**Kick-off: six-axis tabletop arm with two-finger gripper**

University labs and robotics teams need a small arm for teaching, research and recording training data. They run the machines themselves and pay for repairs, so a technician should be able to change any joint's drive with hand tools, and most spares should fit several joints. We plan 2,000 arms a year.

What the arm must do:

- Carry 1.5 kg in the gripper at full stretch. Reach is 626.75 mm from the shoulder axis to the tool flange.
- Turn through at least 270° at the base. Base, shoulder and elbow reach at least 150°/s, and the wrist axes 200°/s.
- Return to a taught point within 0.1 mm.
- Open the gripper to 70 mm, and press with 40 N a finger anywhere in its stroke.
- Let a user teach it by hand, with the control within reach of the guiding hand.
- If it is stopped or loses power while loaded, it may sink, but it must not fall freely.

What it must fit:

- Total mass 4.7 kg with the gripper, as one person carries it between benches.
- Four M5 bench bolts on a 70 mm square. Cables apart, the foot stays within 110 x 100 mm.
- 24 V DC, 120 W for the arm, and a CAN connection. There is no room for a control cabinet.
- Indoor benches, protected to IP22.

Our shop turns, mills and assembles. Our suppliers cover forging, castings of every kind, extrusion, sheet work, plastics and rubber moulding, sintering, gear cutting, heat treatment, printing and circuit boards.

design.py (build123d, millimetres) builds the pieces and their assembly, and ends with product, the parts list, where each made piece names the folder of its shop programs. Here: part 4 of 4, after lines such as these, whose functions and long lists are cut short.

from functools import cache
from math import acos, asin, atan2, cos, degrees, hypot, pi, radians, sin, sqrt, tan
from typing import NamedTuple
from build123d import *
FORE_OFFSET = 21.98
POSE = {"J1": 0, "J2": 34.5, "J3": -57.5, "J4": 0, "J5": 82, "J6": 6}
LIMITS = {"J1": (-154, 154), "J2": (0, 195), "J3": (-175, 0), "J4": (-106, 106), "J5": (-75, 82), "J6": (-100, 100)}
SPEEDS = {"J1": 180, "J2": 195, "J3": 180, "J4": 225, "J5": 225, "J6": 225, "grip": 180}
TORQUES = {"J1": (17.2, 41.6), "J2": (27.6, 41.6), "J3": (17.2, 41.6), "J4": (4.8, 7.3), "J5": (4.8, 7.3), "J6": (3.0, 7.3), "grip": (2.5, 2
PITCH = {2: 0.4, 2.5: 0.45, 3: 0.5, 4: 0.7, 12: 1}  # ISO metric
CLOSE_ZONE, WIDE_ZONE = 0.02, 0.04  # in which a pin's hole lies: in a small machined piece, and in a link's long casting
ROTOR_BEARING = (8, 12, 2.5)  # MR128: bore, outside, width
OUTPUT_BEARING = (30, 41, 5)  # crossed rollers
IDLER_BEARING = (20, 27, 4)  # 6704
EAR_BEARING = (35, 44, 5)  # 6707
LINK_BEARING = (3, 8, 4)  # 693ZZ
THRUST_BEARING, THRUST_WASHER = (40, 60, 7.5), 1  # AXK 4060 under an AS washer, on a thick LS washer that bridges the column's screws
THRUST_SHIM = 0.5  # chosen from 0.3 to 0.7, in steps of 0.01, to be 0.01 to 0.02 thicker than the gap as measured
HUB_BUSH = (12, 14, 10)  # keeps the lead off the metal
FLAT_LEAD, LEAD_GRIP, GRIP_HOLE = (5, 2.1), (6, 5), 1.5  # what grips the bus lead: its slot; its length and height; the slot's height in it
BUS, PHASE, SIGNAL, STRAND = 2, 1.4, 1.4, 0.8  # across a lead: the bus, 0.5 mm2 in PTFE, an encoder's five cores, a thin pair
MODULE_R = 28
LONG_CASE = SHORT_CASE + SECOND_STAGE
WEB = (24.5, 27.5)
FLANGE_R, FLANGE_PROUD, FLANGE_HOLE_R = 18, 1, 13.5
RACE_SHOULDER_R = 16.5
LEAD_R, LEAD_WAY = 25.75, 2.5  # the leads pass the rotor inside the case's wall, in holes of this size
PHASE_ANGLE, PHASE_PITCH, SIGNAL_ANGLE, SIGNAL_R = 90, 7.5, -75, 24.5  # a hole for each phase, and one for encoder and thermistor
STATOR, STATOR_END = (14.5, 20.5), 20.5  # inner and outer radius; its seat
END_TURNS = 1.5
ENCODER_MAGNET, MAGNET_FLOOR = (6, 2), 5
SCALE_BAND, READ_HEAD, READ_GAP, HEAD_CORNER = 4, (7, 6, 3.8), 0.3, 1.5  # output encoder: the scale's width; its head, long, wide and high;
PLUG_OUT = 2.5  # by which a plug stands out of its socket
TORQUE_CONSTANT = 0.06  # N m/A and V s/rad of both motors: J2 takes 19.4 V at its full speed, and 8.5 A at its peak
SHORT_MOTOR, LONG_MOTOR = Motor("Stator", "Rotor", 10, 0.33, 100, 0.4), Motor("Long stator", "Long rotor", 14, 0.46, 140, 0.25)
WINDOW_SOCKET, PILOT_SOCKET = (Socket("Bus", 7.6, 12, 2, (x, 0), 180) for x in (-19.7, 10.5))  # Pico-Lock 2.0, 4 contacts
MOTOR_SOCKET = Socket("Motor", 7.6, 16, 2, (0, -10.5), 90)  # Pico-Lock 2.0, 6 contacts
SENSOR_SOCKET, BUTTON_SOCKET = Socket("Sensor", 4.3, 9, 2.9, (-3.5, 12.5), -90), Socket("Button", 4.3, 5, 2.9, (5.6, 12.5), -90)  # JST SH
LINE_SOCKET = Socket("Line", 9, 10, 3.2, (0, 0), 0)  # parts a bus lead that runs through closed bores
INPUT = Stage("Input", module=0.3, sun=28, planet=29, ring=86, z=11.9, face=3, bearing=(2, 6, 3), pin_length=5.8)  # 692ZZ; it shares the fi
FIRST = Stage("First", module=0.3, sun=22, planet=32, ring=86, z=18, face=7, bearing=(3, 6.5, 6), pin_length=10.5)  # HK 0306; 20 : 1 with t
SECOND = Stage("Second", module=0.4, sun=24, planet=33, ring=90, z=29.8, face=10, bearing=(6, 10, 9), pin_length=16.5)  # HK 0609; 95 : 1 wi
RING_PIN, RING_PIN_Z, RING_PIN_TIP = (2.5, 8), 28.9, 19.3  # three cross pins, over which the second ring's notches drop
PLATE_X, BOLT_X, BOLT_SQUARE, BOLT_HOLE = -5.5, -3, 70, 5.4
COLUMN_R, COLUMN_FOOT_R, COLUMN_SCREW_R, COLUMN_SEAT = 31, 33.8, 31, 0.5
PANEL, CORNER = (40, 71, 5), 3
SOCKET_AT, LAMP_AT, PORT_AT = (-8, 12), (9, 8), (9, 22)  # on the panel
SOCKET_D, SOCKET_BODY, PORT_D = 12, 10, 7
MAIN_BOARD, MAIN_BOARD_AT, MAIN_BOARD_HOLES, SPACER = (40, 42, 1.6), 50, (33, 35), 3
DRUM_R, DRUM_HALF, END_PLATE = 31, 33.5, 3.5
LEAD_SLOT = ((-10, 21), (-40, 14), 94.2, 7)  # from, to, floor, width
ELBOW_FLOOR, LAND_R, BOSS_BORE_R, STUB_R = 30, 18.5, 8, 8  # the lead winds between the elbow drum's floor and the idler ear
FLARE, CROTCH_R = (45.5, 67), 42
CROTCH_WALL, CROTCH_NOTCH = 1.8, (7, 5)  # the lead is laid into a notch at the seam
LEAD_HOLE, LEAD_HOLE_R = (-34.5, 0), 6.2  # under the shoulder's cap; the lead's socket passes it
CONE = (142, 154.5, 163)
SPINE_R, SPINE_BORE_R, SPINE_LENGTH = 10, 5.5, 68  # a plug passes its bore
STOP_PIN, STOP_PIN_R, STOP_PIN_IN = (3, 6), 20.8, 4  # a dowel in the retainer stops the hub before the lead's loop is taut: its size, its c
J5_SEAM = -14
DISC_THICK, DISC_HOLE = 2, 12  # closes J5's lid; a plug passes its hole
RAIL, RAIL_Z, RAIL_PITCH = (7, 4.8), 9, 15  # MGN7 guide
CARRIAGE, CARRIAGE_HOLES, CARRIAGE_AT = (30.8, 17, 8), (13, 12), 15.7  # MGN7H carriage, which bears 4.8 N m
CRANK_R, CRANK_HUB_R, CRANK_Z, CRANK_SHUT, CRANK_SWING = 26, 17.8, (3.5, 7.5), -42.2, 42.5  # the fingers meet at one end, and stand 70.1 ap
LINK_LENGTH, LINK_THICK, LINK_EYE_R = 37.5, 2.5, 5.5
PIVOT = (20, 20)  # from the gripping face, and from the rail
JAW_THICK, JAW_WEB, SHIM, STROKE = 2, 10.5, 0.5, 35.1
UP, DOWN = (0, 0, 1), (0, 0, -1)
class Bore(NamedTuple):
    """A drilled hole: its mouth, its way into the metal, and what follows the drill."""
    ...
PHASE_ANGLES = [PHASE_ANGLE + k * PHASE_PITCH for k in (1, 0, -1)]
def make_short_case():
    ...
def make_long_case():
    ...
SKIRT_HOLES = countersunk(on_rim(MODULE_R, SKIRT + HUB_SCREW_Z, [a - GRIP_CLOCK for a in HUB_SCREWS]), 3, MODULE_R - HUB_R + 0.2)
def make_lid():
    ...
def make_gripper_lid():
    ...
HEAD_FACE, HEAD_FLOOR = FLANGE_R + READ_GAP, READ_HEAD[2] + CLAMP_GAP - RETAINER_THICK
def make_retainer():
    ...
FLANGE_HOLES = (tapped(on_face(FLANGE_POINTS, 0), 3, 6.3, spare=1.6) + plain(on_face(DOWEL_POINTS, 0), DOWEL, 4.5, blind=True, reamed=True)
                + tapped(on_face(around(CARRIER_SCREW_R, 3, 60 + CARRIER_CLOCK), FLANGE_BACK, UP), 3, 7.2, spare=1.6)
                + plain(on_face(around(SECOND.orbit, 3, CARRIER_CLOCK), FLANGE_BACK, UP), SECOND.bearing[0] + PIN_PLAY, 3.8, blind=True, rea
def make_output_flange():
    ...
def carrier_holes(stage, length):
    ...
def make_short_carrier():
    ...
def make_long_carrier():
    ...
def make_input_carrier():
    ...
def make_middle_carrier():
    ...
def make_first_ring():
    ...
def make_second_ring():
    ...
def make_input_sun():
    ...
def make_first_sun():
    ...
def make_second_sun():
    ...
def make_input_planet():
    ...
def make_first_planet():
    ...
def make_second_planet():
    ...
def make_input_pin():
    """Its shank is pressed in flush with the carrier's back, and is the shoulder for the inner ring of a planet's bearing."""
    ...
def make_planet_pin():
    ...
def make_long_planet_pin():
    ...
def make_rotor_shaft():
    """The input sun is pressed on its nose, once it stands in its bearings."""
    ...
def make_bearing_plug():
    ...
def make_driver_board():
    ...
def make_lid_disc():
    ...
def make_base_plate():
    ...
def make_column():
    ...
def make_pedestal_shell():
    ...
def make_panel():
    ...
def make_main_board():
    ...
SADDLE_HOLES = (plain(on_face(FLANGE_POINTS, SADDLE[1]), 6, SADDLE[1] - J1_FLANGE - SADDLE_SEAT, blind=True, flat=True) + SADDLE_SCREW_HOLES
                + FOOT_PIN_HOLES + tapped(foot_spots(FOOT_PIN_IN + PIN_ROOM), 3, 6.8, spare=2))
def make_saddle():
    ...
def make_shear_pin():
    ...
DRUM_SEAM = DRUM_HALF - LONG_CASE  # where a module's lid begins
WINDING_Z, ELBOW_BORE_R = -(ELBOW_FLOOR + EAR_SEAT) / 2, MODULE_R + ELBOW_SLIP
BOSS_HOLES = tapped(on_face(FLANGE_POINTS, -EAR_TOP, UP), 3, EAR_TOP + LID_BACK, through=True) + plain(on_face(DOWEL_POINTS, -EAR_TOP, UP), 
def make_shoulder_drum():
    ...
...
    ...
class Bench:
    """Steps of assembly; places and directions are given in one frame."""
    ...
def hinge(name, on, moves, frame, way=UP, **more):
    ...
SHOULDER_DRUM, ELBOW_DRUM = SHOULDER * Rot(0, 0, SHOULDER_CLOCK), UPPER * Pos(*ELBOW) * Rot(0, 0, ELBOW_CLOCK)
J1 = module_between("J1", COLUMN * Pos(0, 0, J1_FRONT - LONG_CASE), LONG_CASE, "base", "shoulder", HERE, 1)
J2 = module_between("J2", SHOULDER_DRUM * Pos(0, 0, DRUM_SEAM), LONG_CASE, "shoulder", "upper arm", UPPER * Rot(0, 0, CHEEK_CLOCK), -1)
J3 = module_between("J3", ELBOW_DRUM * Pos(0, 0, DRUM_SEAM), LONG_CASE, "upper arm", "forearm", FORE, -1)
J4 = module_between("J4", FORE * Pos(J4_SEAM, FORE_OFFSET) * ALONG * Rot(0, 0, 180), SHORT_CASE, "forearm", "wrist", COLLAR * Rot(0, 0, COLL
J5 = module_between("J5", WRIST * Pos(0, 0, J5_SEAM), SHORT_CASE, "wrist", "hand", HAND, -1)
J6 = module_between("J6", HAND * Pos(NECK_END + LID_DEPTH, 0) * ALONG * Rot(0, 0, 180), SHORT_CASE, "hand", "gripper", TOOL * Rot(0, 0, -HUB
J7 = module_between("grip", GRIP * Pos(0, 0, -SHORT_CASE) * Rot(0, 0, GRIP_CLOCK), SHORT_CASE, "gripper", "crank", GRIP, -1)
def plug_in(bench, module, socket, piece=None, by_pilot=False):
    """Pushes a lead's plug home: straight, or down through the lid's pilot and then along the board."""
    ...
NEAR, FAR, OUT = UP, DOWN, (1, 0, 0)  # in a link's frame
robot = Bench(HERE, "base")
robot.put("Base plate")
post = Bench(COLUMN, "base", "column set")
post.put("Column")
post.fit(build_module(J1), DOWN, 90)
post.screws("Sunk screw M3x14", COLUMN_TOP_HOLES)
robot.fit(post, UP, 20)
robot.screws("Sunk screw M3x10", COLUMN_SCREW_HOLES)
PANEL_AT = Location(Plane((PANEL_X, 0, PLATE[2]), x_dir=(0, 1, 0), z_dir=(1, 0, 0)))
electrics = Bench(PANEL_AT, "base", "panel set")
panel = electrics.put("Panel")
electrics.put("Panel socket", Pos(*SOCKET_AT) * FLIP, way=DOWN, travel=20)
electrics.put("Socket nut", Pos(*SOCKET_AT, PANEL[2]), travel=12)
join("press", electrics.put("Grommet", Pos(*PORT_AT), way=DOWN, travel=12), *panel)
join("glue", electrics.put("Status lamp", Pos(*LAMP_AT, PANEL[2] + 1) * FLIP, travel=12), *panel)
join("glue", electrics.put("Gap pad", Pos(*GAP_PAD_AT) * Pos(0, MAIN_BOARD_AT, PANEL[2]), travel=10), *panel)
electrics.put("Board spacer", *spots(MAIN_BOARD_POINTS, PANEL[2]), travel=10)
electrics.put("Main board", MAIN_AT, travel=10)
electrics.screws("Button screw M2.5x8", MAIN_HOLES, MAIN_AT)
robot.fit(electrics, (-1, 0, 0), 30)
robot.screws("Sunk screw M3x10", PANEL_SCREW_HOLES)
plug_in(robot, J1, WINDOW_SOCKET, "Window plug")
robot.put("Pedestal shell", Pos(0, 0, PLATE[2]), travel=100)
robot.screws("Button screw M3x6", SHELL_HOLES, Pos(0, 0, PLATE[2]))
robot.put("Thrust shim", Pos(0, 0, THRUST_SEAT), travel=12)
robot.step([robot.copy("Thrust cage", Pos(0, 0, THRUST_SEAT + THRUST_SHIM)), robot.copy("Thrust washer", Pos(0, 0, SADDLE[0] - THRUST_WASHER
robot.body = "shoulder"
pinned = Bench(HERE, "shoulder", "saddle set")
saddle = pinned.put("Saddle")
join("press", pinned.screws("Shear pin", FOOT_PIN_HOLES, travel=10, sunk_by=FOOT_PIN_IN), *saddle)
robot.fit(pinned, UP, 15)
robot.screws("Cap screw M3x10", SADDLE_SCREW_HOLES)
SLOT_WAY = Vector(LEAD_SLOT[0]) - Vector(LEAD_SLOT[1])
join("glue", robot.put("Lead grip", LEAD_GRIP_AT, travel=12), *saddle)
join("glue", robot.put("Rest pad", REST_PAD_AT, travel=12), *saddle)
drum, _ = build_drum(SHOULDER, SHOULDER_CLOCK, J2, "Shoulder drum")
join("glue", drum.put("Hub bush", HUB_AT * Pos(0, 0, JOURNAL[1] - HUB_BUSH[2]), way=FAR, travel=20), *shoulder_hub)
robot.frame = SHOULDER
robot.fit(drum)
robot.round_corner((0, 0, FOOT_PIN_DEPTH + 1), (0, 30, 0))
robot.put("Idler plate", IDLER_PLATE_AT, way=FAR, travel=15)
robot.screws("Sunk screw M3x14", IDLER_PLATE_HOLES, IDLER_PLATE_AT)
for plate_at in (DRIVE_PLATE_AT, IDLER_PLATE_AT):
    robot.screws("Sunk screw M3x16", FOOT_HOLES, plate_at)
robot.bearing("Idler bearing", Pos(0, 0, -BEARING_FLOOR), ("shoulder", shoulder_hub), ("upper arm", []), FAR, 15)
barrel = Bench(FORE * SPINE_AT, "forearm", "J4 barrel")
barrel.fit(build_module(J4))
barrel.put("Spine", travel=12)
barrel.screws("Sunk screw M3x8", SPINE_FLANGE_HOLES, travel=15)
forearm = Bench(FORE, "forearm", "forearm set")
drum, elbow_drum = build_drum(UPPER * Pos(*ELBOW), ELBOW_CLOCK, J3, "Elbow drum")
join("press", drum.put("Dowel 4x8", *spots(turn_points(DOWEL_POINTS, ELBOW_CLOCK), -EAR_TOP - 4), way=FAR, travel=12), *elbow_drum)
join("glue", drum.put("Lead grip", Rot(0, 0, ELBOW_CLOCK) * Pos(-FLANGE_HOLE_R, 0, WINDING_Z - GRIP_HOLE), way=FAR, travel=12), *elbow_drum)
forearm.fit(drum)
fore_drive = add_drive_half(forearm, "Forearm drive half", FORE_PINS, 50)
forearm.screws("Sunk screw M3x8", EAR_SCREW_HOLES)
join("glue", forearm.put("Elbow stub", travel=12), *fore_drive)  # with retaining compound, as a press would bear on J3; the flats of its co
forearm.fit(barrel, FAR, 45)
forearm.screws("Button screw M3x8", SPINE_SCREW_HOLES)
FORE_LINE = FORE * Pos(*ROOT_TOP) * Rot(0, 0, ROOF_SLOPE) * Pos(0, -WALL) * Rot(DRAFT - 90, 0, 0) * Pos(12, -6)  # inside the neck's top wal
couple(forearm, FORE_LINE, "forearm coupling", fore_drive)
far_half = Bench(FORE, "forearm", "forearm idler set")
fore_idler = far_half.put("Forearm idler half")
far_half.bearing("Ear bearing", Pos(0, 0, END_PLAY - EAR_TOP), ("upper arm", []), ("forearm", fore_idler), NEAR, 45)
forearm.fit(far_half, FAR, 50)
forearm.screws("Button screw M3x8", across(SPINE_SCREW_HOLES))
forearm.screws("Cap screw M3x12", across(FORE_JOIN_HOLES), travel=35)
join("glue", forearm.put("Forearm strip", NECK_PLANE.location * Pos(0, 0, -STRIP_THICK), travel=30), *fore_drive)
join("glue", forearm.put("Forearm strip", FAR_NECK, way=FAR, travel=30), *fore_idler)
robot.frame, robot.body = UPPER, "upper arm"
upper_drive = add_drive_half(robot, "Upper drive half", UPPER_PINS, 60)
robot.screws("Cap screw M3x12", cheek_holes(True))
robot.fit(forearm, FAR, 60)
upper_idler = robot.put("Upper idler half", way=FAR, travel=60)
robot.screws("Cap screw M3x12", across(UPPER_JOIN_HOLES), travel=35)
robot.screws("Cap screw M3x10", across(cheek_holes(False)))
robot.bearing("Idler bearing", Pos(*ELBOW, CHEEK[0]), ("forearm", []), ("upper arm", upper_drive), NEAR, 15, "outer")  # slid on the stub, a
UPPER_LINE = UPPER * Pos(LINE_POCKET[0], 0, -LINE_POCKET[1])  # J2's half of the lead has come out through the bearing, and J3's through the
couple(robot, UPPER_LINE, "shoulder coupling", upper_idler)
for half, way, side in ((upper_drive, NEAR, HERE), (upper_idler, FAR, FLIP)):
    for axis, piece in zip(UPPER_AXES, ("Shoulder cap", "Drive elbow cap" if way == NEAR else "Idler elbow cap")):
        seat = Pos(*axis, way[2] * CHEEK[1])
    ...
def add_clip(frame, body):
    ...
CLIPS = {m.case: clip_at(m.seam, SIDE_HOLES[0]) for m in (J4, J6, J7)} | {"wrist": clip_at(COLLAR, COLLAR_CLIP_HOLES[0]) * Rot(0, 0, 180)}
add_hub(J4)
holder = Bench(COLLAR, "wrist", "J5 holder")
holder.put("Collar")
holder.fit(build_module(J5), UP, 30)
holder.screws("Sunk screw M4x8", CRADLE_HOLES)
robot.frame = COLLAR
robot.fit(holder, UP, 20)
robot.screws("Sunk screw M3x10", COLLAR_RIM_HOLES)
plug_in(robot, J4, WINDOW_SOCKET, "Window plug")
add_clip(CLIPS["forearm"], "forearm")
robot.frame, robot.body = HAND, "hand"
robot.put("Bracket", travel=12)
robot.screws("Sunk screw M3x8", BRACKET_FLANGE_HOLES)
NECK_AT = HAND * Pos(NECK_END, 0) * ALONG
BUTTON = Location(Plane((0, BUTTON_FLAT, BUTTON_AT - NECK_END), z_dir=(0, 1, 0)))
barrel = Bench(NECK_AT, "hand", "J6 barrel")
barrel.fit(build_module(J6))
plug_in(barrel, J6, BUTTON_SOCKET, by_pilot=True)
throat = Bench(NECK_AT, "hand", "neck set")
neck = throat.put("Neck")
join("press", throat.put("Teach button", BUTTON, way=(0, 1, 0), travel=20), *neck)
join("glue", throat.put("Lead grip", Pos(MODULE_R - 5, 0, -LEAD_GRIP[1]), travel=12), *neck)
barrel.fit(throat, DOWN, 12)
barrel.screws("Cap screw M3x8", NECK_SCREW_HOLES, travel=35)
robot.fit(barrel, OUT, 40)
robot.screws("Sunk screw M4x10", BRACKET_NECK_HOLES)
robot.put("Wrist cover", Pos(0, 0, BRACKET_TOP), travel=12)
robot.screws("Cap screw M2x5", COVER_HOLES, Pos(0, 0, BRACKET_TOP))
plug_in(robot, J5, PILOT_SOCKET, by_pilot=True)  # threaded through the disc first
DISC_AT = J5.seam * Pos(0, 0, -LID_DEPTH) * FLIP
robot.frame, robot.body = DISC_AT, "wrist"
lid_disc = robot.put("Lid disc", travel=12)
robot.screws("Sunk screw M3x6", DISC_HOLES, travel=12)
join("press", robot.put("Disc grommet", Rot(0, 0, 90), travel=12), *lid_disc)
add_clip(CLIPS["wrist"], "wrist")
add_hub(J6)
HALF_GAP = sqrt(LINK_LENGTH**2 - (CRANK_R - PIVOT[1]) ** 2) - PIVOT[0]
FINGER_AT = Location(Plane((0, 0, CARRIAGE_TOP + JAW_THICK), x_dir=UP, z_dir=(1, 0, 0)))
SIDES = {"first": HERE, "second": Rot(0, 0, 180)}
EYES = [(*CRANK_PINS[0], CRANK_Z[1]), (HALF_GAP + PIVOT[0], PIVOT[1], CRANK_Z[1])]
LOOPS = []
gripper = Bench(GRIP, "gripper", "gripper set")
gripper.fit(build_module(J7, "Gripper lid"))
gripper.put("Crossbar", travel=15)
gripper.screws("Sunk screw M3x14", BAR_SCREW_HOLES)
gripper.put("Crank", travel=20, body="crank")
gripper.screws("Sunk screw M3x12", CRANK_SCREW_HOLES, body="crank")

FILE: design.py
carriages = [gripper.copy("Carriage", side * Pos(HALF_GAP + CARRIAGE_AT, 0, RAIL_Z), f"{name} finger") for name, side in SIDES.items()]
gripper.step([gripper.copy("Rail", Pos(0, 0, RAIL_Z)), *carriages], UP, 15)
aside = {copy: heading(GRIP * side, (-16, 0, 0)) for copy, side in zip(carriages, SIDES.values())}
gripper.screws("Cap screw M2x8", [h for h in RAIL_HOLES if h.at[:2] in RAIL_SCREWS], Pos(0, 0, RAIL_Z), aside=aside)
for name, side in SIDES.items():
    finger, link, jaw_at = f"{name} finger", f"{name} link", side * Pos(HALF_GAP, 0)
    eyes = list(zip((side * Pos(eye) for eye in EYES), ("crank", finger)))
    bent = Bench(GRIP * jaw_at, finger, f"{finger} jaw")
    jaw = bent.put("Jaw")
    join("press", bent.put("Clinch nut", Pos(*PIVOT, CRANK_Z[1] - JAW_THICK) * FLIP, way=DOWN, travel=8), *jaw)
    gripper.fit(bent, UP, 20)
    gripper.step([gripper.copy("Shim", *eye) for eye in eyes], UP, 20)
    rod = Bench(GRIP, link, f"{link} set")
    slant = degrees(atan2(PIVOT[1] - CRANK_R, HALF_GAP + PIVOT[0]))
    bar = rod.put("Link", eyes[0][0] * Pos(0, 0, SHIM + (LINK_BEARING[2] - LINK_THICK) / 2) * Rot(0, 0, slant))
    for eye, body in eyes:
        rod.bearing("Link bearing", eye * Pos(0, 0, SHIM), (body, []), (link, bar), UP, 10, "outer")
    gripper.fit(rod, UP, 20)
    gripper.step([gripper.copy("Cap screw M3x8", eye * Pos(0, 0, SHIM + LINK_BEARING[2]), body) for eye, body in eyes], UP, 20)
    tip = Bench(GRIP * jaw_at * FINGER_AT, finger, f"{finger} set")
    moulding = tip.put("Finger")
    join("glue", tip.put("Finger pad", way=DOWN, travel=10), *moulding)
    gripper.fit(tip, UP, 20)
    gripper.screws("Cap screw M2x8", FINGER_HOLES, jaw_at * FINGER_AT, 12, finger)
    hinge(link, "crank", link, GRIP * eyes[0][0])
    JOINTS.append({"name": finger, "type": "slide", "on": "gripper", "moves": finger, "at": point(GRIP * jaw_at, (CARRIAGE_AT, 0, RAIL_TOP)), "axis": heading(GRIP * side, (1, 0, 0)), "range": [-HALF_GAP, STROKE - HALF_GAP]})
    LOOPS.append({"between": [link, finger], "at": point(GRIP * eyes[1][0]), "axis": heading(GRIP)})
robot.frame, robot.body = J7.seam, "gripper"
robot.fit(gripper, UP, 20)
robot.screws("Sunk screw M3x10", SKIRT_HOLES)
for module in (J6, J7):
    plug_in(robot, module, WINDOW_SOCKET, "Window plug")
    add_clip(CLIPS[module.case], module.case)

# ---------------------------------------------------------------- Axes: their ranges are the controller's; J1, J4 and J6 have hard stops just beyond their own
for module, parent, child in ((J1, "base", "shoulder"), (J2, "shoulder", "upper arm"), (J3, "upper arm", "forearm"), (J4, "forearm", "wrist"), (J5, "wrist", "hand"), (J6, "hand", "gripper")):
    sign = module.sense if parent == module.case else -module.sense
    hinge(module.joint, parent, child, module.face, (0, 0, sign), range=[limit - POSE[module.joint] for limit in LIMITS[module.joint]])
    if module is J3:
        JOINTS[-1]["after"] = {"J5": -POSE["J5"]}  # the wrist is straightened before the arm folds
hinge("grip", "gripper", "crank", J7.face, DOWN, range=[CRANK_SHUT, CRANK_SWING])


# ================================================================ Leads
BACK, LEFT, RIGHT = (-1, 0, 0), (0, -1, 0), (0, 1, 0)


def run(body, frame, *points):
    """Points of a lead on one body: each a place, and the way that the lead runs there."""
    return [[body, point(frame, at), heading(frame, tuple(Vector(way).normalized()))] for at, way in points]


def backward(points):
    return [[body, at, [-c for c in way]] for body, at, way in reversed(points)]


def lead(d, *runs):
    CABLES.append({"d": d, "finish": "black rubber", "through": [p for points in runs for p in points]})


def from_plug(m, socket, aside=0):
    return run(m.case, m.seam * socket.place, ((-PLUG_OUT, aside, -socket.high / 2), BACK))


def from_window(m):
    return from_plug(m, WINDOW_SOCKET)


def from_pilot(m):
    return from_plug(m, PILOT_SOCKET) + run(m.case, m.seam, ((2, 0, PLUG_Z - 6), DOWN))


def from_line(body, frame, plug):
    """Out of the plug of a coupling, or out of its socket."""
    return run(body, frame * LINE_SOCKET.place, ((-PLUG_OUT if plug else LINE_SOCKET.long, 0, -LINE_SOCKET.high / 2), BACK if plug else OUT))


def through_clip(body):
    return run(body, CLIPS[body], ((CLIP_LEAD, 0, 0), UP), ((CLIP_LEAD, 0, CLIP_TOP), UP))


def winding(body, frame, r, way, *stations):
    """Round an axis, one way or the other; each station is an angle and a height."""
    return run(body, frame, *[((*polar(r, a), z), (*polar(1, a + 90 * way), 0)) for a, z in stations])


UNDER_CAP, LOOP_OUT = -BEARING_FLOOR - 1.3, 74  # the wrist's loops are long enough for each roll's whole range
BOARD_FACE = PANEL[2] + SPACER + MAIN_BOARD[2]
SUPPLY_PADS, J1_PADS, ARM_PADS, LAMP_PADS = (-9, 34), (0, 34), (9, 36), (16, 40)  # on the main board
lead(BUS, run("base", PANEL_AT, ((*SOCKET_AT, SOCKET_BODY), UP), ((SOCKET_AT[0], 18.5, 16.5), RIGHT), ((*SUPPLY_PADS, BOARD_FACE), (0, 1, -1))))
for leg in (-1.25, 1.25):
    lead(STRAND, run("base", PANEL_AT * Pos(leg, 0), ((*LAMP_AT, PANEL[2] + 5), UP), ((14, 14, 14), RIGHT), ((16, 32, 14), RIGHT), ((*LAMP_PADS, BOARD_FACE), (0, 1, -1))))
lead(BUS, run("base", PANEL_AT, ((*J1_PADS, BOARD_FACE), (-0.7, 0.7, 1)), ((-12, 39, 15.5), (-1, -0.3, 0.2))), run("base", J1.seam, ((-COLUMN_R - 5, 0, PLUG_Z + 8), DOWN), ((-MODULE_R, 0, PLUG_Z), OUT)), backward(from_window(J1)))
lead(BUS, run("base", PANEL_AT, ((*ARM_PADS, BOARD_FACE), UP), ((PORT_AT[0], 29, 16.6), LEFT), ((*PORT_AT, BOARD_FACE), DOWN), ((*PORT_AT, -4), DOWN)),
     run("base", HERE, ((-66, 32, 28), (-0.2, 1, 0.15)), ((-72, 72, 60), UP), ((-62, 36, 95), (0.3, -1, 0.1))),
     run("shoulder", HERE, *[((*at, LEAD_SLOT[2] + GRIP_HOLE), tuple(SLOT_WAY)) for at in (LEAD_SLOT[1], (-16, 19.6))]), backward(from_window(J2)))
# Shoulder: the cores are parted and lie in a loose coil in the hub, which opens and closes by half a turn
lead(BUS, from_plug(J2, PILOT_SOCKET), run("shoulder", J2.seam, ((0, 0, -4), (-1, 0, -0.5)), ((-5.5, -5.5, -6.5), (0.4, -1, -0.3))),
     winding("shoulder", J2.seam, 8.5, 1, (300, -7.8), (20, -8.6), (100, -9.4), (180, -10.2), (260, -11)), run("shoulder", J2.seam, ((4.2, -1, -14), (-0.1, 1, -1))),
     run("upper arm", UPPER, ((0, 0, UNDER_CAP + 6), (-0.2, 0, -1)), ((-7, 0, UNDER_CAP), BACK), ((-12.5, 0, UNDER_CAP), BACK)), backward(from_line("upper arm", UPPER_LINE, True)))
lead(BUS, from_line("upper arm", UPPER_LINE, False),
     run("upper arm", UPPER, ((LEAD_HOLE[0] - 1.5, 0, UNDER_CAP + 7.2), UP), ((-36, 0, -9), UP), ((-CROTCH_R - 1, 0, -CROTCH_NOTCH[1] / 2), BACK), ((-90, -4, -3), BACK), ((-190, -4, -3), BACK), ((-230, 14, -11), (-1, 1, -0.5))),
     run("upper arm", ELBOW_DRUM * Pos(0, 0, DRUM_SEAM), ((-DRUM_R, 3, PLUG_Z), (1, -0.6, 0))), backward(from_window(J3)))
# Elbow: the parted cores wind on as the arm folds, and off as it stretches; the bow across the forearm's root takes up what they give
lead(BUS, from_pilot(J3), run("upper arm", ELBOW_DRUM, ((-4, 0, WINDING_Z), BACK), ((-LAND_R + 1, 0, WINDING_Z), BACK)),
     winding("upper arm", ELBOW_DRUM, 25.5, -1, *[(a, WINDING_Z) for a in (158, 110, 60)]), winding("forearm", FORE, 25.5, -1, (115, WINDING_Z), (75, WINDING_Z)),
     run("forearm", FORE, ((*polar(31, 42), WINDING_Z), (1, -0.35, 0)), ((38, 14, -21), (0.5, -0.3, 1)), ((41, 12, 0), UP), ((44, 15, 20), (0.5, 0.6, 0.6)), ((50, 25, 17), (0.3, 0.8, -0.6))), backward(from_line("forearm", FORE_LINE, False)))
lead(BUS, from_line("forearm", FORE_LINE, True), run("forearm", FORE, ((CONE[2] - SPINE_LENGTH + 2, FORE_OFFSET, 0), OUT), ((CONE[2] - 8, FORE_OFFSET, 0), OUT)), backward(from_pilot(J4)))
lead(BUS, from_window(J4), through_clip("forearm"), run("forearm", WRIST, ((-54, 0, -LOOP_OUT), OUT)), backward(through_clip("wrist")),
     run("wrist", WRIST, ((-MODULE_R - 1.7, 0, -20.5), UP), ((-24, 0, J5_SEAM + PLUG_Z), OUT)), backward(from_window(J5)))
NECK_LEAD = NECK_END - LEAD_GRIP[1] + GRIP_HOLE
lead(BUS, from_plug(J5, PILOT_SOCKET), run("wrist", DISC_AT, ((0, 0, -1), UP), ((0, 0, DISC_THICK + 2), UP)),
     run("hand", HAND, ((19, 0, -46), OUT), ((NECK_LEAD, 0, -29), UP), ((NECK_LEAD, 0, -4), UP)), backward(from_pilot(J6)))
lead(BUS, from_window(J6), through_clip("hand"), run("hand", HAND, ((76, 0, -LOOP_OUT), OUT)), backward(through_clip("gripper")), backward(from_window(J7)))
for k in (-1, 0, 1):
    lead(STRAND, run("hand", NECK_AT * Pos(k, 0) * BUTTON, ((0, 0, -12), DOWN)), run("hand", NECK_AT, ((k - 4, 2, -1), (-0.3, -0.6, 1))), backward(from_plug(J6, BUTTON_SOCKET, k)))
# In each module the leads pass the rotor inside the case's wall, and get their plugs after threading. Each phase forks into two contacts at its plug
WIRE_R, OVER_RIM, UNDER_BOARD = LEAD_R - 0.35, WEB[0] - 1, -4.2


def past_rotor(m, angle, aside=0):
    """Down a hole, and round the board's rim."""
    return run(m.case, m.seam * Rot(0, 0, angle), ((WIRE_R, aside, STATOR_END - 1.3), DOWN), ((WIRE_R, aside, 0.1), DOWN), ((WIRE_R - 4.3, aside, UNDER_BOARD), BACK))


def from_winding(m, angle, aside=0):
    return run(m.case, m.seam * Rot(0, 0, angle), ((STATOR[0] + 2.5, aside, STATOR_END + END_TURNS), (1, 0, 0.75)), ((WIRE_R - 4.3, aside, OVER_RIM), OUT)) + past_rotor(m, angle, aside)


for m in (J1, J2, J3, J4, J5, J6, J7):
    for k, angle in enumerate(PHASE_ANGLES, -1):
        lead(PHASE, from_winding(m, angle), run(m.case, m.seam, ((1.6 * (k - 1), 8, UNDER_BOARD), LEFT)), backward(from_plug(m, MOTOR_SOCKET, 4 * k)))
    head = run(m.case, m.seam * Rot(0, 0, SIGNAL_ANGLE), *[((SIGNAL_R + 0.2, -0.4, z), DOWN) for z in (m.length + HEAD_FLOOR - READ_HEAD[2], WEB[0] + 1)])
    for d, start, aside in ((SIGNAL, head + past_rotor(m, SIGNAL_ANGLE, -0.4), -1), (STRAND, from_winding(m, SIGNAL_ANGLE, 0.7), 2)):
        lead(d, start, run(m.case, m.seam, ((-5.5 + aside / 3, -6, UNDER_BOARD - 0.5), (-0.4, 1, 0)), ((-6.5 + aside / 3, 2, UNDER_BOARD), (0.1, 1, 0.2))), backward(from_plug(m, SENSOR_SOCKET, -aside)))


# ================================================================ Pieces
BLACK, SILVER, BRIGHT, GEAR = "#26272a anodised aluminium", "#c4c6c9 paint", "aluminium", "steel"
ALLOY, CAST, HARD, PLASTIC = "aluminium 6061-T6", "aluminium A380", "case-hardening steel 16MnCr5", "#2b2c2f plastic"
MADE = {
    **dict.fromkeys(["Short case", "Long case", "Lid", "Gripper lid", "Retainer", "Base plate", "Panel", "Saddle", "Shoulder drum", "Elbow drum", "Drive plate", "Idler plate", "Collar", "Bracket", "Neck", "Crossbar", "Crank", "Link", "Lid disc"], (ALLOY, BLACK)),
    **dict.fromkeys(["Column", "Bearing plug", "Idler hub", "Elbow stub", "Spine", "Hub"], (ALLOY, BRIGHT)),
    **dict.fromkeys(["Upper drive half", "Upper idler half", "Forearm drive half", "Forearm idler half"], (CAST, SILVER)),
    **dict.fromkeys(["Input sun", "First sun", "Second sun", "Input planet", "First planet", "Second planet", "Planet pin", "Long planet pin"], (HARD, GEAR)),
    **dict.fromkeys(["First ring", "Second ring"], ("alloy steel 42CrMo4", GEAR)),  # broached as sold, at 30 HRC: inner teeth see half the suns' pressure, and no quench warps them
    **dict.fromkeys(["Long carrier", "Middle carrier", "Input carrier"], ("steel C45", GEAR)),
    **dict.fromkeys(["Pedestal shell", "Shoulder cap", "Drive elbow cap", "Idler elbow cap", "Wrist cover"], ("ABS", PLASTIC)),
    **dict.fromkeys(["Upper strip", "Forearm strip", "Cap disc"], ("PC", PLASTIC)),
    **dict.fromkeys(["Driver board", "Main board"], ("FR4", "green plastic")),
    **dict.fromkeys(["Output flange", "Short carrier"], ("aluminium 7075-T6", BRIGHT)),
    "Rotor shaft": ("stainless steel 303", GEAR),  # not magnetic, round the encoder's magnet
    "Input pin": ("bolt steel 23MnB4", GEAR),
    "Shear pin": ("alloy steel 42CrMo4", GEAR),
    "Lead clip": ("PA6", PLASTIC),
    "Jaw": ("steel DC01", "blackened steel"),
    "Finger": ("PA6-GF30", PLASTIC),
    "Finger pad": ("rubber NBR", "black rubber"),
}
# Every screw, the plug screws too, is set with thread locker, which is left out of the joins
STANDARDS = {"Cap screw": "ISO4762", "Sunk screw": "ISO10642", "Button screw": "ISO7380", "Plug screw": "ISO4026", "Dowel": "ISO2338"}
BEARINGS = {
    "Rotor": ("open ball bearing MR128 8x12x2.5, radial clearance MC5", 0.8),
    "Output": ("sealed crossed-roller bearing 30x41x5", 19),
    "Planet": ("ball bearing 692ZZ 2x6x3, radial clearance MC5", 0.4),
    "Idler": ("ball bearing 6704-2RS 20x27x4", 5.8),
    "Ear": ("ball bearing 6707-2RS 35x44x5", 15),
    "Link": ("ball bearing 693ZZ 3x8x4", 0.8),
}
MOTORS = {m: f"frameless outer-rotor brushless motor 41{m.stack} with thermistor, 24 V {m.watts} W, {m.rated} N m rated, {TORQUE_CONSTANT} N m/A, {m.ohms} ohm" for m in (SHORT_MOTOR, LONG_MOTOR)}
GUIDE, THRUST = "linear guide MGN7, 145 long, with two MGN7H carriages", "needle thrust bearing AXK 4060 with washers LS 4060 and AS 4060"
CONNECTORS = {"Bus": ("Pico-Lock 2.0, 4 contacts, 6.5 A", 0.3), "Motor": ("Pico-Lock 2.0, 6 contacts, 10 A on each pair", 0.4), "Sensor": ("JST SH, 7 contacts, 1 A", 0.1), "Button": ("JST SH, 3 contacts, 1 A", 0.1),
              "Line": ("wire to wire, pitch 2.0, 4 contacts, 6.5 A", 0.4)}
BARE = ("Dowel", "Cap screw M3x8", "Cap screw M2x8", "Sunk screw M3x16")  # the gripper's and the saddle's screws are bright


def threads(holes, male=False):
    return [{"male": male, "d": h.d, "pitch": PITCH[h.d], "from": list(h.at), "to": list(Vector(h.at) + Vector(h.along) * h.depth)} for h in holes]


BOUGHT = {
    **{name: {"bought": f"{standard} {name.split()[-1]}", "finish": "steel" if name.startswith(BARE) else "blackened steel"} for name in PLACES for kind, standard in STANDARDS.items() if name.startswith(kind)},
    **{f"{kind} bearing {ring} ring": {"bought": name, "finish": "steel", "material": "bearing steel 100Cr6", "grams": round(grams * share, 2)} for kind, (name, grams) in BEARINGS.items() for ring, share in (("inner", 0.35), ("outer", 0.65))},
    "Clinch nut": {"bought": "CLINCH M3"},
    "Needle bearing": {"bought": "drawn-cup needle bearing HK 0306 3x6.5x6", "finish": "steel", "material": "bearing steel 100Cr6", "grams": 0.7},
    "Long needle bearing": {"bought": "drawn-cup needle bearing HK 0609 6x10x9", "finish": "steel", "material": "bearing steel 100Cr6", "grams": 2.5},
    "Planet washer": {"bought": "hardened shim ring DIN 988 3x6x0.3", "finish": "steel", "material": "spring steel", "grams": 0.05},
    "Long planet washer": {"bought": "hardened shim ring DIN 988 6x12x0.3", "finish": "steel", "material": "spring steel", "grams": 0.2},
    "Thrust cage": {"bought": THRUST, "finish": "steel", "material": "bearing steel 100Cr6", "grams": 59},
    "Thrust washer": {"bought": THRUST, "finish": "steel", "material": "bearing steel 100Cr6", "grams": 12},
    "Thrust shim": {"bought": "ground shim ring 40x60x0.5, from a set of 0.3 to 0.7 in steps of 0.01", "finish": "steel", "material": "spring steel", "grams": 6},
    "Stator": {"bought": MOTORS[SHORT_MOTOR], "finish": "copper", "material": "steel and copper", "grams": 52},
    "Rotor": {"bought": MOTORS[SHORT_MOTOR], "finish": "steel", "material": "steel and NdFeB", "grams": 44},
    "Long stator": {"bought": MOTORS[LONG_MOTOR], "finish": "copper", "material": "steel and copper", "grams": 68},
    "Long rotor": {"bought": MOTORS[LONG_MOTOR], "finish": "steel", "material": "steel and NdFeB", "grams": 50},
    "Encoder magnet": {"bought": "MAGNET 6x2"},  # magnetised across its diameter
    "Encoder scale": {"bought": "absolute magnetic encoder scale ring 33x36x4, two tracks of 32 and 31 pole pairs", "finish": "dark grey plastic", "material": "bonded ferrite", "grams": 2.4},
    "Encoder head": {"bought": "off-axis magnetic encoder head 16 bit, gap 0.1 to 0.6, 3.3 V 15 mA", "finish": "black plastic", "material": "epoxy", "grams": 0.3},
    **{f"{kind} {part}": {"bought": f"keyed {part} {name}", "finish": "black plastic", "material": "PA6", "grams": grams} for kind, (name, grams) in CONNECTORS.items() for part in ("socket", "plug")},
    "Window plug": {"bought": f"keyed plug {CONNECTORS['Bus'][0]}, with a moulded-on push tab", "finish": "black plastic", "material": "PA6", "grams": 0.5},
    "End plug": {"bought": f"keyed plug {CONNECTORS['Bus'][0]}, with 120 ohm across its CAN pair", "finish": "black plastic", "material": "PA6", "grams": 0.3},
    "Gap pad": {"bought": "self-adhesive thermal gap pad 18x17x2.5, 3 W/mK", "finish": "grey rubber", "material": "silicone", "grams": 2},
    "Rest pad": {"bought": "self-adhesive rubber bumper strip 14x8x3, 70 Shore A", "finish": "black rubber", "material": "rubber EPDM", "grams": 0.4},
    "Panel socket": {"bought": "keyed push-pull panel socket, 4 contacts, 12 A", "finish": "chrome", "material": "brass", "grams": 9, "threads": threads([Bore((0, 0, 0), DOWN, SOCKET_D, SOCKET_BODY)], male=True)},
    "Socket nut": {"bought": "panel nut M12x1", "finish": "chrome", "material": "brass", "grams": 1.7, "threads": threads([Bore((0, 0, 0), UP, SOCKET_D, 2.5)])},
    "Grommet": {"bought": "strain-relief grommet for a flat lead 5x2, panel hole 7", "finish": "black rubber", "material": "rubber EPDM", "grams": 0.3},
    "Disc grommet": {"bought": "slit strain-relief grommet for a flat lead 5x2, panel hole 12", "finish": "black rubber", "material": "rubber EPDM", "grams": 0.6},
    "Lead grip": {"bought": "slit strain-relief grommet for a flat lead 5x2, slot 7", "finish": "black rubber", "material": "rubber EPDM", "grams": 0.2},
    "Hub bush": {"bought": "nylon cable bush 12x14x10", "finish": "black plastic", "material": "PA6", "grams": 0.5},
    "Status lamp": {"bought": "LED 3", "finish": "green plastic"},
    "Board spacer": {"bought": "spacer sleeve 2.7x5x3", "finish": "brass", "material": "brass", "grams": 0.3},
    "Teach button": {"bought": "lit press-in push button 12 mm, green, 3.3 V 10 mA", "finish": "steel", "material": "stainless steel 304", "grams": 5},
    "Rail": {"bought": GUIDE, "finish": "steel", "material": "stainless steel 420", "grams": 32},
    "Carriage": {"bought": GUIDE, "finish": "steel", "material": "stainless steel 420", "grams": 15, "threads": threads(CARRIAGE_THREADS)},
    "Shim": {"bought": "shim ring DIN 988 3x6x0.5", "finish": "steel", "material": "spring steel", "grams": 0.1},
}


def pin_places(holes, zone=CLOSE_ZONE, side=1):
    """The reamed ones among these holes, each at a close position; an idler half lies on the other side of its seam."""
    middles = [(h.d, Vector(h.at) + Vector(h.along) * h.depth / 2) for h in holes if h.reamed]
    return {"features": [{"at": [x, y, side * z], "d": d, "size": "H7", "position": zone} for d, (x, y, z) in middles]}


TOLERANCES = {
    "Output flange": pin_places(FLANGE_HOLES),
    "Long carrier": pin_places(carrier_holes(SECOND, LONG_CASE)),
    "Elbow drum": pin_places(BOSS_HOLES),
    "Saddle": pin_places(SADDLE_HOLES),
    **dict.fromkeys(["Drive plate", "Idler plate"], pin_places(FOOT_PIN_SEATS)),
    "Upper drive half": pin_places(upper_holes(True), WIDE_ZONE),
    "Upper idler half": pin_places(upper_holes(False), WIDE_ZONE, -1),
    "Forearm drive half": pin_places(fore_holes(True), WIDE_ZONE),
    "Forearm idler half": pin_places(fore_holes(False), WIDE_ZONE, -1),
}


def copies(piece, shape):
    return [place * shape for place in PLACES[piece]]


if __name__ == "__main__":
    assembly = Compound(children=[
        *copies("Short case", make_short_case()),  # Short case
        *copies("Long case", make_long_case()),  # Long case
        *copies("Lid", make_lid()),  # Lid
        *copies("Gripper lid", make_gripper_lid()),  # Gripper lid
        *copies("Retainer", make_retainer()),  # Retainer
        *copies("Base plate", make_base_plate()),  # Base plate
        *copies("Panel", make_panel()),  # Panel
        *copies("Saddle", make_saddle()),  # Saddle
        *copies("Shoulder drum", make_shoulder_drum()),  # Shoulder drum
        *copies("Elbow drum", make_elbow_drum()),  # Elbow drum
        *copies("Drive plate", make_drive_plate()),  # Drive plate
        *copies("Idler plate", make_idler_plate()),  # Idler plate
        *copies("Collar", make_collar()),  # Collar
        *copies("Bracket", make_bracket()),  # Bracket
        *copies("Neck", make_neck()),  # Neck
        *copies("Crossbar", make_crossbar()),  # Crossbar
        *copies("Crank", make_crank()),  # Crank
        *copies("Link", make_link()),  # Link
        *copies("Column", make_column()),  # Column
        *copies("Bearing plug", make_bearing_plug()),  # Bearing plug
        *copies("Idler hub", make_idler_hub()),  # Idler hub
        *copies("Elbow stub", make_elbow_stub()),  # Elbow stub
        *copies("Spine", make_spine()),  # Spine
        *copies("Hub", make_hub()),  # Hub
        *copies("Upper drive half", make_upper_drive_half()),  # Upper drive half
        *copies("Upper idler half", make_upper_idler_half()),  # Upper idler half
        *copies("Forearm drive half", make_forearm_drive_half()),  # Forearm drive half
        *copies("Forearm idler half", make_forearm_idler_half()),  # Forearm idler half
        *copies("First ring", make_first_ring()),  # First ring
        *copies("Second ring", make_second_ring()),  # Second ring
        *copies("Input sun", make_input_sun()),  # Input sun
        *copies("First sun", make_first_sun()),  # First sun
        *copies("Second sun", make_second_sun()),  # Second sun
        *copies("Input planet", make_input_planet()),  # Input planet
        *copies("First planet", make_first_planet()),  # First planet
        *copies("Second planet", make_second_planet()),  # Second planet
        *copies("Input pin", make_input_pin()),  # Input pin

        *copies("Planet pin", make_planet_pin()),  # Planet pin
        *copies("Long planet pin", make_long_planet_pin()),  # Long planet pin
        *copies("Long carrier", make_long_carrier()),  # Long carrier
        *copies("Middle carrier", make_middle_carrier()),  # Middle carrier
        *copies("Input carrier", make_input_carrier()),  # Input carrier
        *copies("Pedestal shell", make_pedestal_shell()),  # Pedestal shell
        *copies("Shoulder cap", make_shoulder_cap()),  # Shoulder cap
        *copies("Drive elbow cap", make_drive_elbow_cap()),  # Drive elbow cap
        *copies("Idler elbow cap", make_idler_elbow_cap()),  # Idler elbow cap
        *copies("Wrist cover", make_wrist_cover()),  # Wrist cover
        *copies("Upper strip", make_upper_strip()),  # Upper strip
        *copies("Forearm strip", make_forearm_strip()),  # Forearm strip
        *copies("Lid disc", make_lid_disc()),  # Lid disc
        *copies("Cap disc", make_cap_disc()),  # Cap disc
        *copies("Driver board", make_driver_board()),  # Driver board
        *copies("Main board", make_main_board()),  # Main board
        *copies("Output flange", make_output_flange()),  # Output flange
        *copies("Short carrier", make_short_carrier()),  # Short carrier
        *copies("Rotor shaft", make_rotor_shaft()),  # Rotor shaft
        *copies("Shear pin", make_shear_pin()),  # Shear pin
        *copies("Lead clip", make_lead_clip()),  # Lead clip
        *copies("Jaw", make_jaw()),  # Jaw
        *copies("Finger", make_finger()),  # Finger
        *copies("Finger pad", make_finger_pad()),  # Finger pad
        *copies("Ear bearing inner ring", inner_ring(*EAR_BEARING)),  # Ear bearing inner ring
        *copies("Ear bearing outer ring", outer_ring(*EAR_BEARING)),  # Ear bearing outer ring
        *copies("Idler bearing inner ring", inner_ring(*IDLER_BEARING)),  # Idler bearing inner ring
        *copies("Idler bearing outer ring", outer_ring(*IDLER_BEARING)),  # Idler bearing outer ring
        *copies("Link bearing inner ring", inner_ring(*LINK_BEARING)),  # Link bearing inner ring
        *copies("Link bearing outer ring", outer_ring(*LINK_BEARING)),  # Link bearing outer ring
        *copies("Output bearing inner ring", inner_ring(*OUTPUT_BEARING)),  # Output bearing inner ring
        *copies("Output bearing outer ring", outer_ring(*OUTPUT_BEARING)),  # Output bearing outer ring
        *copies("Planet bearing inner ring", inner_ring(*INPUT.bearing)),  # Planet bearing inner ring
        *copies("Planet bearing outer ring", outer_ring(*INPUT.bearing)),  # Planet bearing outer ring
        *copies("Rotor bearing inner ring", inner_ring(*ROTOR_BEARING)),  # Rotor bearing inner ring
        *copies("Rotor bearing outer ring", outer_ring(*ROTOR_BEARING)),  # Rotor bearing outer ring
        *copies("Board spacer", sleeve(2.7, 5, SPACER)),  # Board spacer
        *copies("Bus socket", socket_body(WINDOW_SOCKET)),  # Bus socket
        *copies("Bus plug", plug_body(WINDOW_SOCKET)),  # Bus plug
        *copies("Motor socket", socket_body(MOTOR_SOCKET)),  # Motor socket
        *copies("Motor plug", plug_body(MOTOR_SOCKET)),  # Motor plug
        *copies("Sensor socket", socket_body(SENSOR_SOCKET)),  # Sensor socket
        *copies("Sensor plug", plug_body(SENSOR_SOCKET)),  # Sensor plug
        *copies("Button socket", socket_body(BUTTON_SOCKET)),  # Button socket
        *copies("Button plug", plug_body(BUTTON_SOCKET)),  # Button plug
        *copies("Line socket", socket_body(LINE_SOCKET)),  # Line socket
        *copies("Line plug", plug_body(LINE_SOCKET)),  # Line plug
        *copies("Window plug", window_plug()),  # Window plug
        *copies("End plug", plug_body(PILOT_SOCKET)),  # End plug
        *copies("Carriage", carriage()),  # Carriage
        *copies("Clinch nut", clinch_nut()),  # Clinch nut
        *copies("Encoder head", encoder_head()),  # Encoder head
        *copies("Encoder magnet", sleeve(0, *ENCODER_MAGNET)),  # Encoder magnet
        *copies("Encoder scale", sleeve(2 * RACE_SHOULDER_R, 2 * FLANGE_R, SCALE_BAND)),  # Encoder scale
        *copies("Gap pad", gap_pad()),  # Gap pad
        *copies("Grommet", grommet(PORT_D, PANEL[2])),  # Grommet
        *copies("Disc grommet", grommet(DISC_HOLE, DISC_THICK)),  # Disc grommet
        *copies("Hub bush", bush(*HUB_BUSH)),  # Hub bush
        *copies("Lead grip", lead_grip()),  # Lead grip
        *copies("Needle bearing", needle_bearing(FIRST)),  # Needle bearing
        *copies("Long needle bearing", needle_bearing(SECOND)),  # Long needle bearing
        *copies("Planet washer", planet_washer(FIRST)),  # Planet washer
        *copies("Long planet washer", planet_washer(SECOND)),  # Long planet washer
        *copies("Panel socket", panel_socket()),  # Panel socket
        *copies("Rail", rail()),  # Rail
        *copies("Rest pad", rest_pad()),  # Rest pad
        *copies("Rotor", rotor_bell(SHORT_MOTOR)),  # Rotor
        *copies("Long rotor", rotor_bell(LONG_MOTOR)),  # Long rotor
        *copies("Shim", sleeve(3.05, 6, SHIM)),  # Shim
        *copies("Socket nut", socket_nut()),  # Socket nut
        *copies("Stator", stator(SHORT_MOTOR)),  # Stator
        *copies("Long stator", stator(LONG_MOTOR)),  # Long stator
        *copies("Status lamp", lamp()),  # Status lamp
        *copies("Teach button", teach_button()),  # Teach button
        *copies("Thrust cage", thrust_cage()),  # Thrust cage
        *copies("Thrust shim", sleeve(*THRUST_BEARING[:2], THRUST_SHIM)),  # Thrust shim
        *copies("Thrust washer", sleeve(*THRUST_BEARING[:2], THRUST_WASHER)),  # Thrust washer
        *copies("Button screw M2.5x8", button_screw(2.5, 8)),  # Button screw M2.5x8
        *copies("Button screw M3x5", button_screw(3, 5)),  # Button screw M3x5
        *copies("Button screw M3x6", button_screw(3, 6)),  # Button screw M3x6
        *copies("Button screw M3x8", button_screw(3, 8)),  # Button screw M3x8
        *copies("Button screw M4x6", button_screw(4, 6)),  # Button screw M4x6
        *copies("Cap screw M2.5x8", cap_screw(2.5, 8)),  # Cap screw M2.5x8
        *copies("Cap screw M2x12", cap_screw(2, 12)),  # Cap screw M2x12
        *copies("Cap screw M2x5", cap_screw(2, 5)),  # Cap screw M2x5
        *copies("Cap screw M2x8", cap_screw(2, 8)),  # Cap screw M2x8
        *copies("Cap screw M3x10", cap_screw(3, 10)),  # Cap screw M3x10
        *copies("Cap screw M3x12", cap_screw(3, 12)),  # Cap screw M3x12
        *copies("Cap screw M3x8", cap_screw(3, 8)),  # Cap screw M3x8
        *copies("Dowel 2.5x8", dowel(*RING_PIN)),  # Dowel 2.5x8
        *copies("Dowel 3x6", dowel(*STOP_PIN)),  # Dowel 3x6
        *copies("Dowel 3x8", dowel(3, 8)),  # Dowel 3x8
        *copies("Dowel 4x6", dowel(4, 6)),  # Dowel 4x6
        *copies("Dowel 4x8", dowel(4, 8)),  # Dowel 4x8
        *copies("Plug screw M4x4", set_screw(4, 4)),  # Plug screw M4x4
        *copies("Sunk screw M3x10", sunk_screw(3, 10)),  # Sunk screw M3x10
        *copies("Sunk screw M3x12", sunk_screw(3, 12)),  # Sunk screw M3x12
        *copies("Sunk screw M3x14", sunk_screw(3, 14)),  # Sunk screw M3x14
        *copies("Sunk screw M3x16", sunk_screw(3, 16)),  # Sunk screw M3x16
        *copies("Sunk screw M3x6", sunk_screw(3, 6)),  # Sunk screw M3x6
        *copies("Sunk screw M3x8", sunk_screw(3, 8)),  # Sunk screw M3x8
        *copies("Sunk screw M4x10", sunk_screw(4, 10)),  # Sunk screw M4x10
        *copies("Sunk screw M4x8", sunk_screw(4, 8)),  # Sunk screw M4x8
    ])

    product = {
        "name": "Six-axis tabletop arm with gripper",
        "yearly": 2000,
        "pieces": {**{name: {"folder": name.lower().replace(" ", "_"), "material": material, "finish": finish} for name, (material, finish) in MADE.items()}, **BOUGHT},
        "bodies": BODIES,
        "joins": JOINS,
        "tolerances": TOLERANCES,
        "joints": sorted(JOINTS, key=lambda joint: joint["name"] not in SPEEDS),
        "loops": LOOPS,
        "couples": COUPLES,
        "drives": DRIVES,
        "tools": [{"on": "Crossbar-1", "at": point(GRIP, (0, 0, 75)), "payload_kg": 1.5}],
        # Rails: 24 V from the outside 10 A adapter, through the panel socket and the main board's slow 6.3 A fuse, onto the bus; the controller keeps the draw under 120 W.
        #        3.3 V, 0.3 A from a step-down converter on each board, for its controller, CAN transceiver and encoders.
        # Braking energy: above 27.3 V a comparator on the main board switches 10 ohm (72 W) across the bus; the resistors are cooled by the panel.
        #      The chopper works only while the controller arms it, which watches its time and its thermistor; a resettable 0.75 A fuse lies in series.
        # Bus: flat lead, 2 x 0.5 mm2 in silicone and a CAN pair, 6.5 A plugs. Main board to J1; main board to J2, J3, J4, J5, J6 and the gripper in a chain,
        #      with a coupling under the shoulder's cap and one in the forearm. It has 120 ohm on the main board, and 120 ohm in the end plug.
        # Each motor (5.5 A rated, the long one 7.7 A; J2, which asks most, takes 5.7 A at its rated torque and 8.5 A at its peak): the gate driver, bridge and shunts
        #      on its module's driver board, by three leads of 0.5 mm2 and the 10 A motor plug.
        # Each rotor encoder sits on the driver board; output encoder and winding thermistor reach it by their signal leads and the sensor plug.
        # Teach button and its lamp: the J6 driver board, by the button plug. Status lamp: the main board.
        # The arm has no brakes, fan or wired stop input. At a stop command or a silent bus each driver brakes within its peak current, and shorts its windings
        # only once that draws less (J2: below 20 deg/s), so that the loaded shoulder sinks at about 13 deg/s. A reset, or more than 10 A, opens the bridge.
        # With the supply switched off, the motors wake the boards from about 70 deg/s, and these brake in the same way.
        "cables": CABLES,
        "order": robot.steps,
        "show": [
            {"move": {"J1": -45, "J2": 62, "J3": -8, "J5": -42, "grip": CRANK_SWING}, "seconds": 1.4},
            {"move": {"grip": -20}, "seconds": 0.6},
            {"move": {"J1": 0, "J2": 25, "J3": -45, "J4": 70, "J5": -90, "J6": -80}, "seconds": 1.2},
            {"move": {"J1": 115, "J2": 62, "J3": -8, "J4": 0, "J5": -42, "J6": 60}, "seconds": 1.4},
            {"move": {"grip": CRANK_SWING}, "seconds": 0.5},
            {"move": dict.fromkeys(SPEEDS, 0), "seconds": 1.4},
        ],
        "stands": False,
        "mounted": ["Base plate-1"],
        "spec": {
            "grams": 4700, "volts": 24, "watts": 120, "ip": 22,
            "mates": [["Base plate-1", f"holes {BOLT_SQUARE}"]],
            "work": [{"drive": "grip", "by": "motor", "out": "first finger", "travel": 35, "newtons": 40, "rated": 1000 * TORQUES["grip"][0]}],
        },
    }
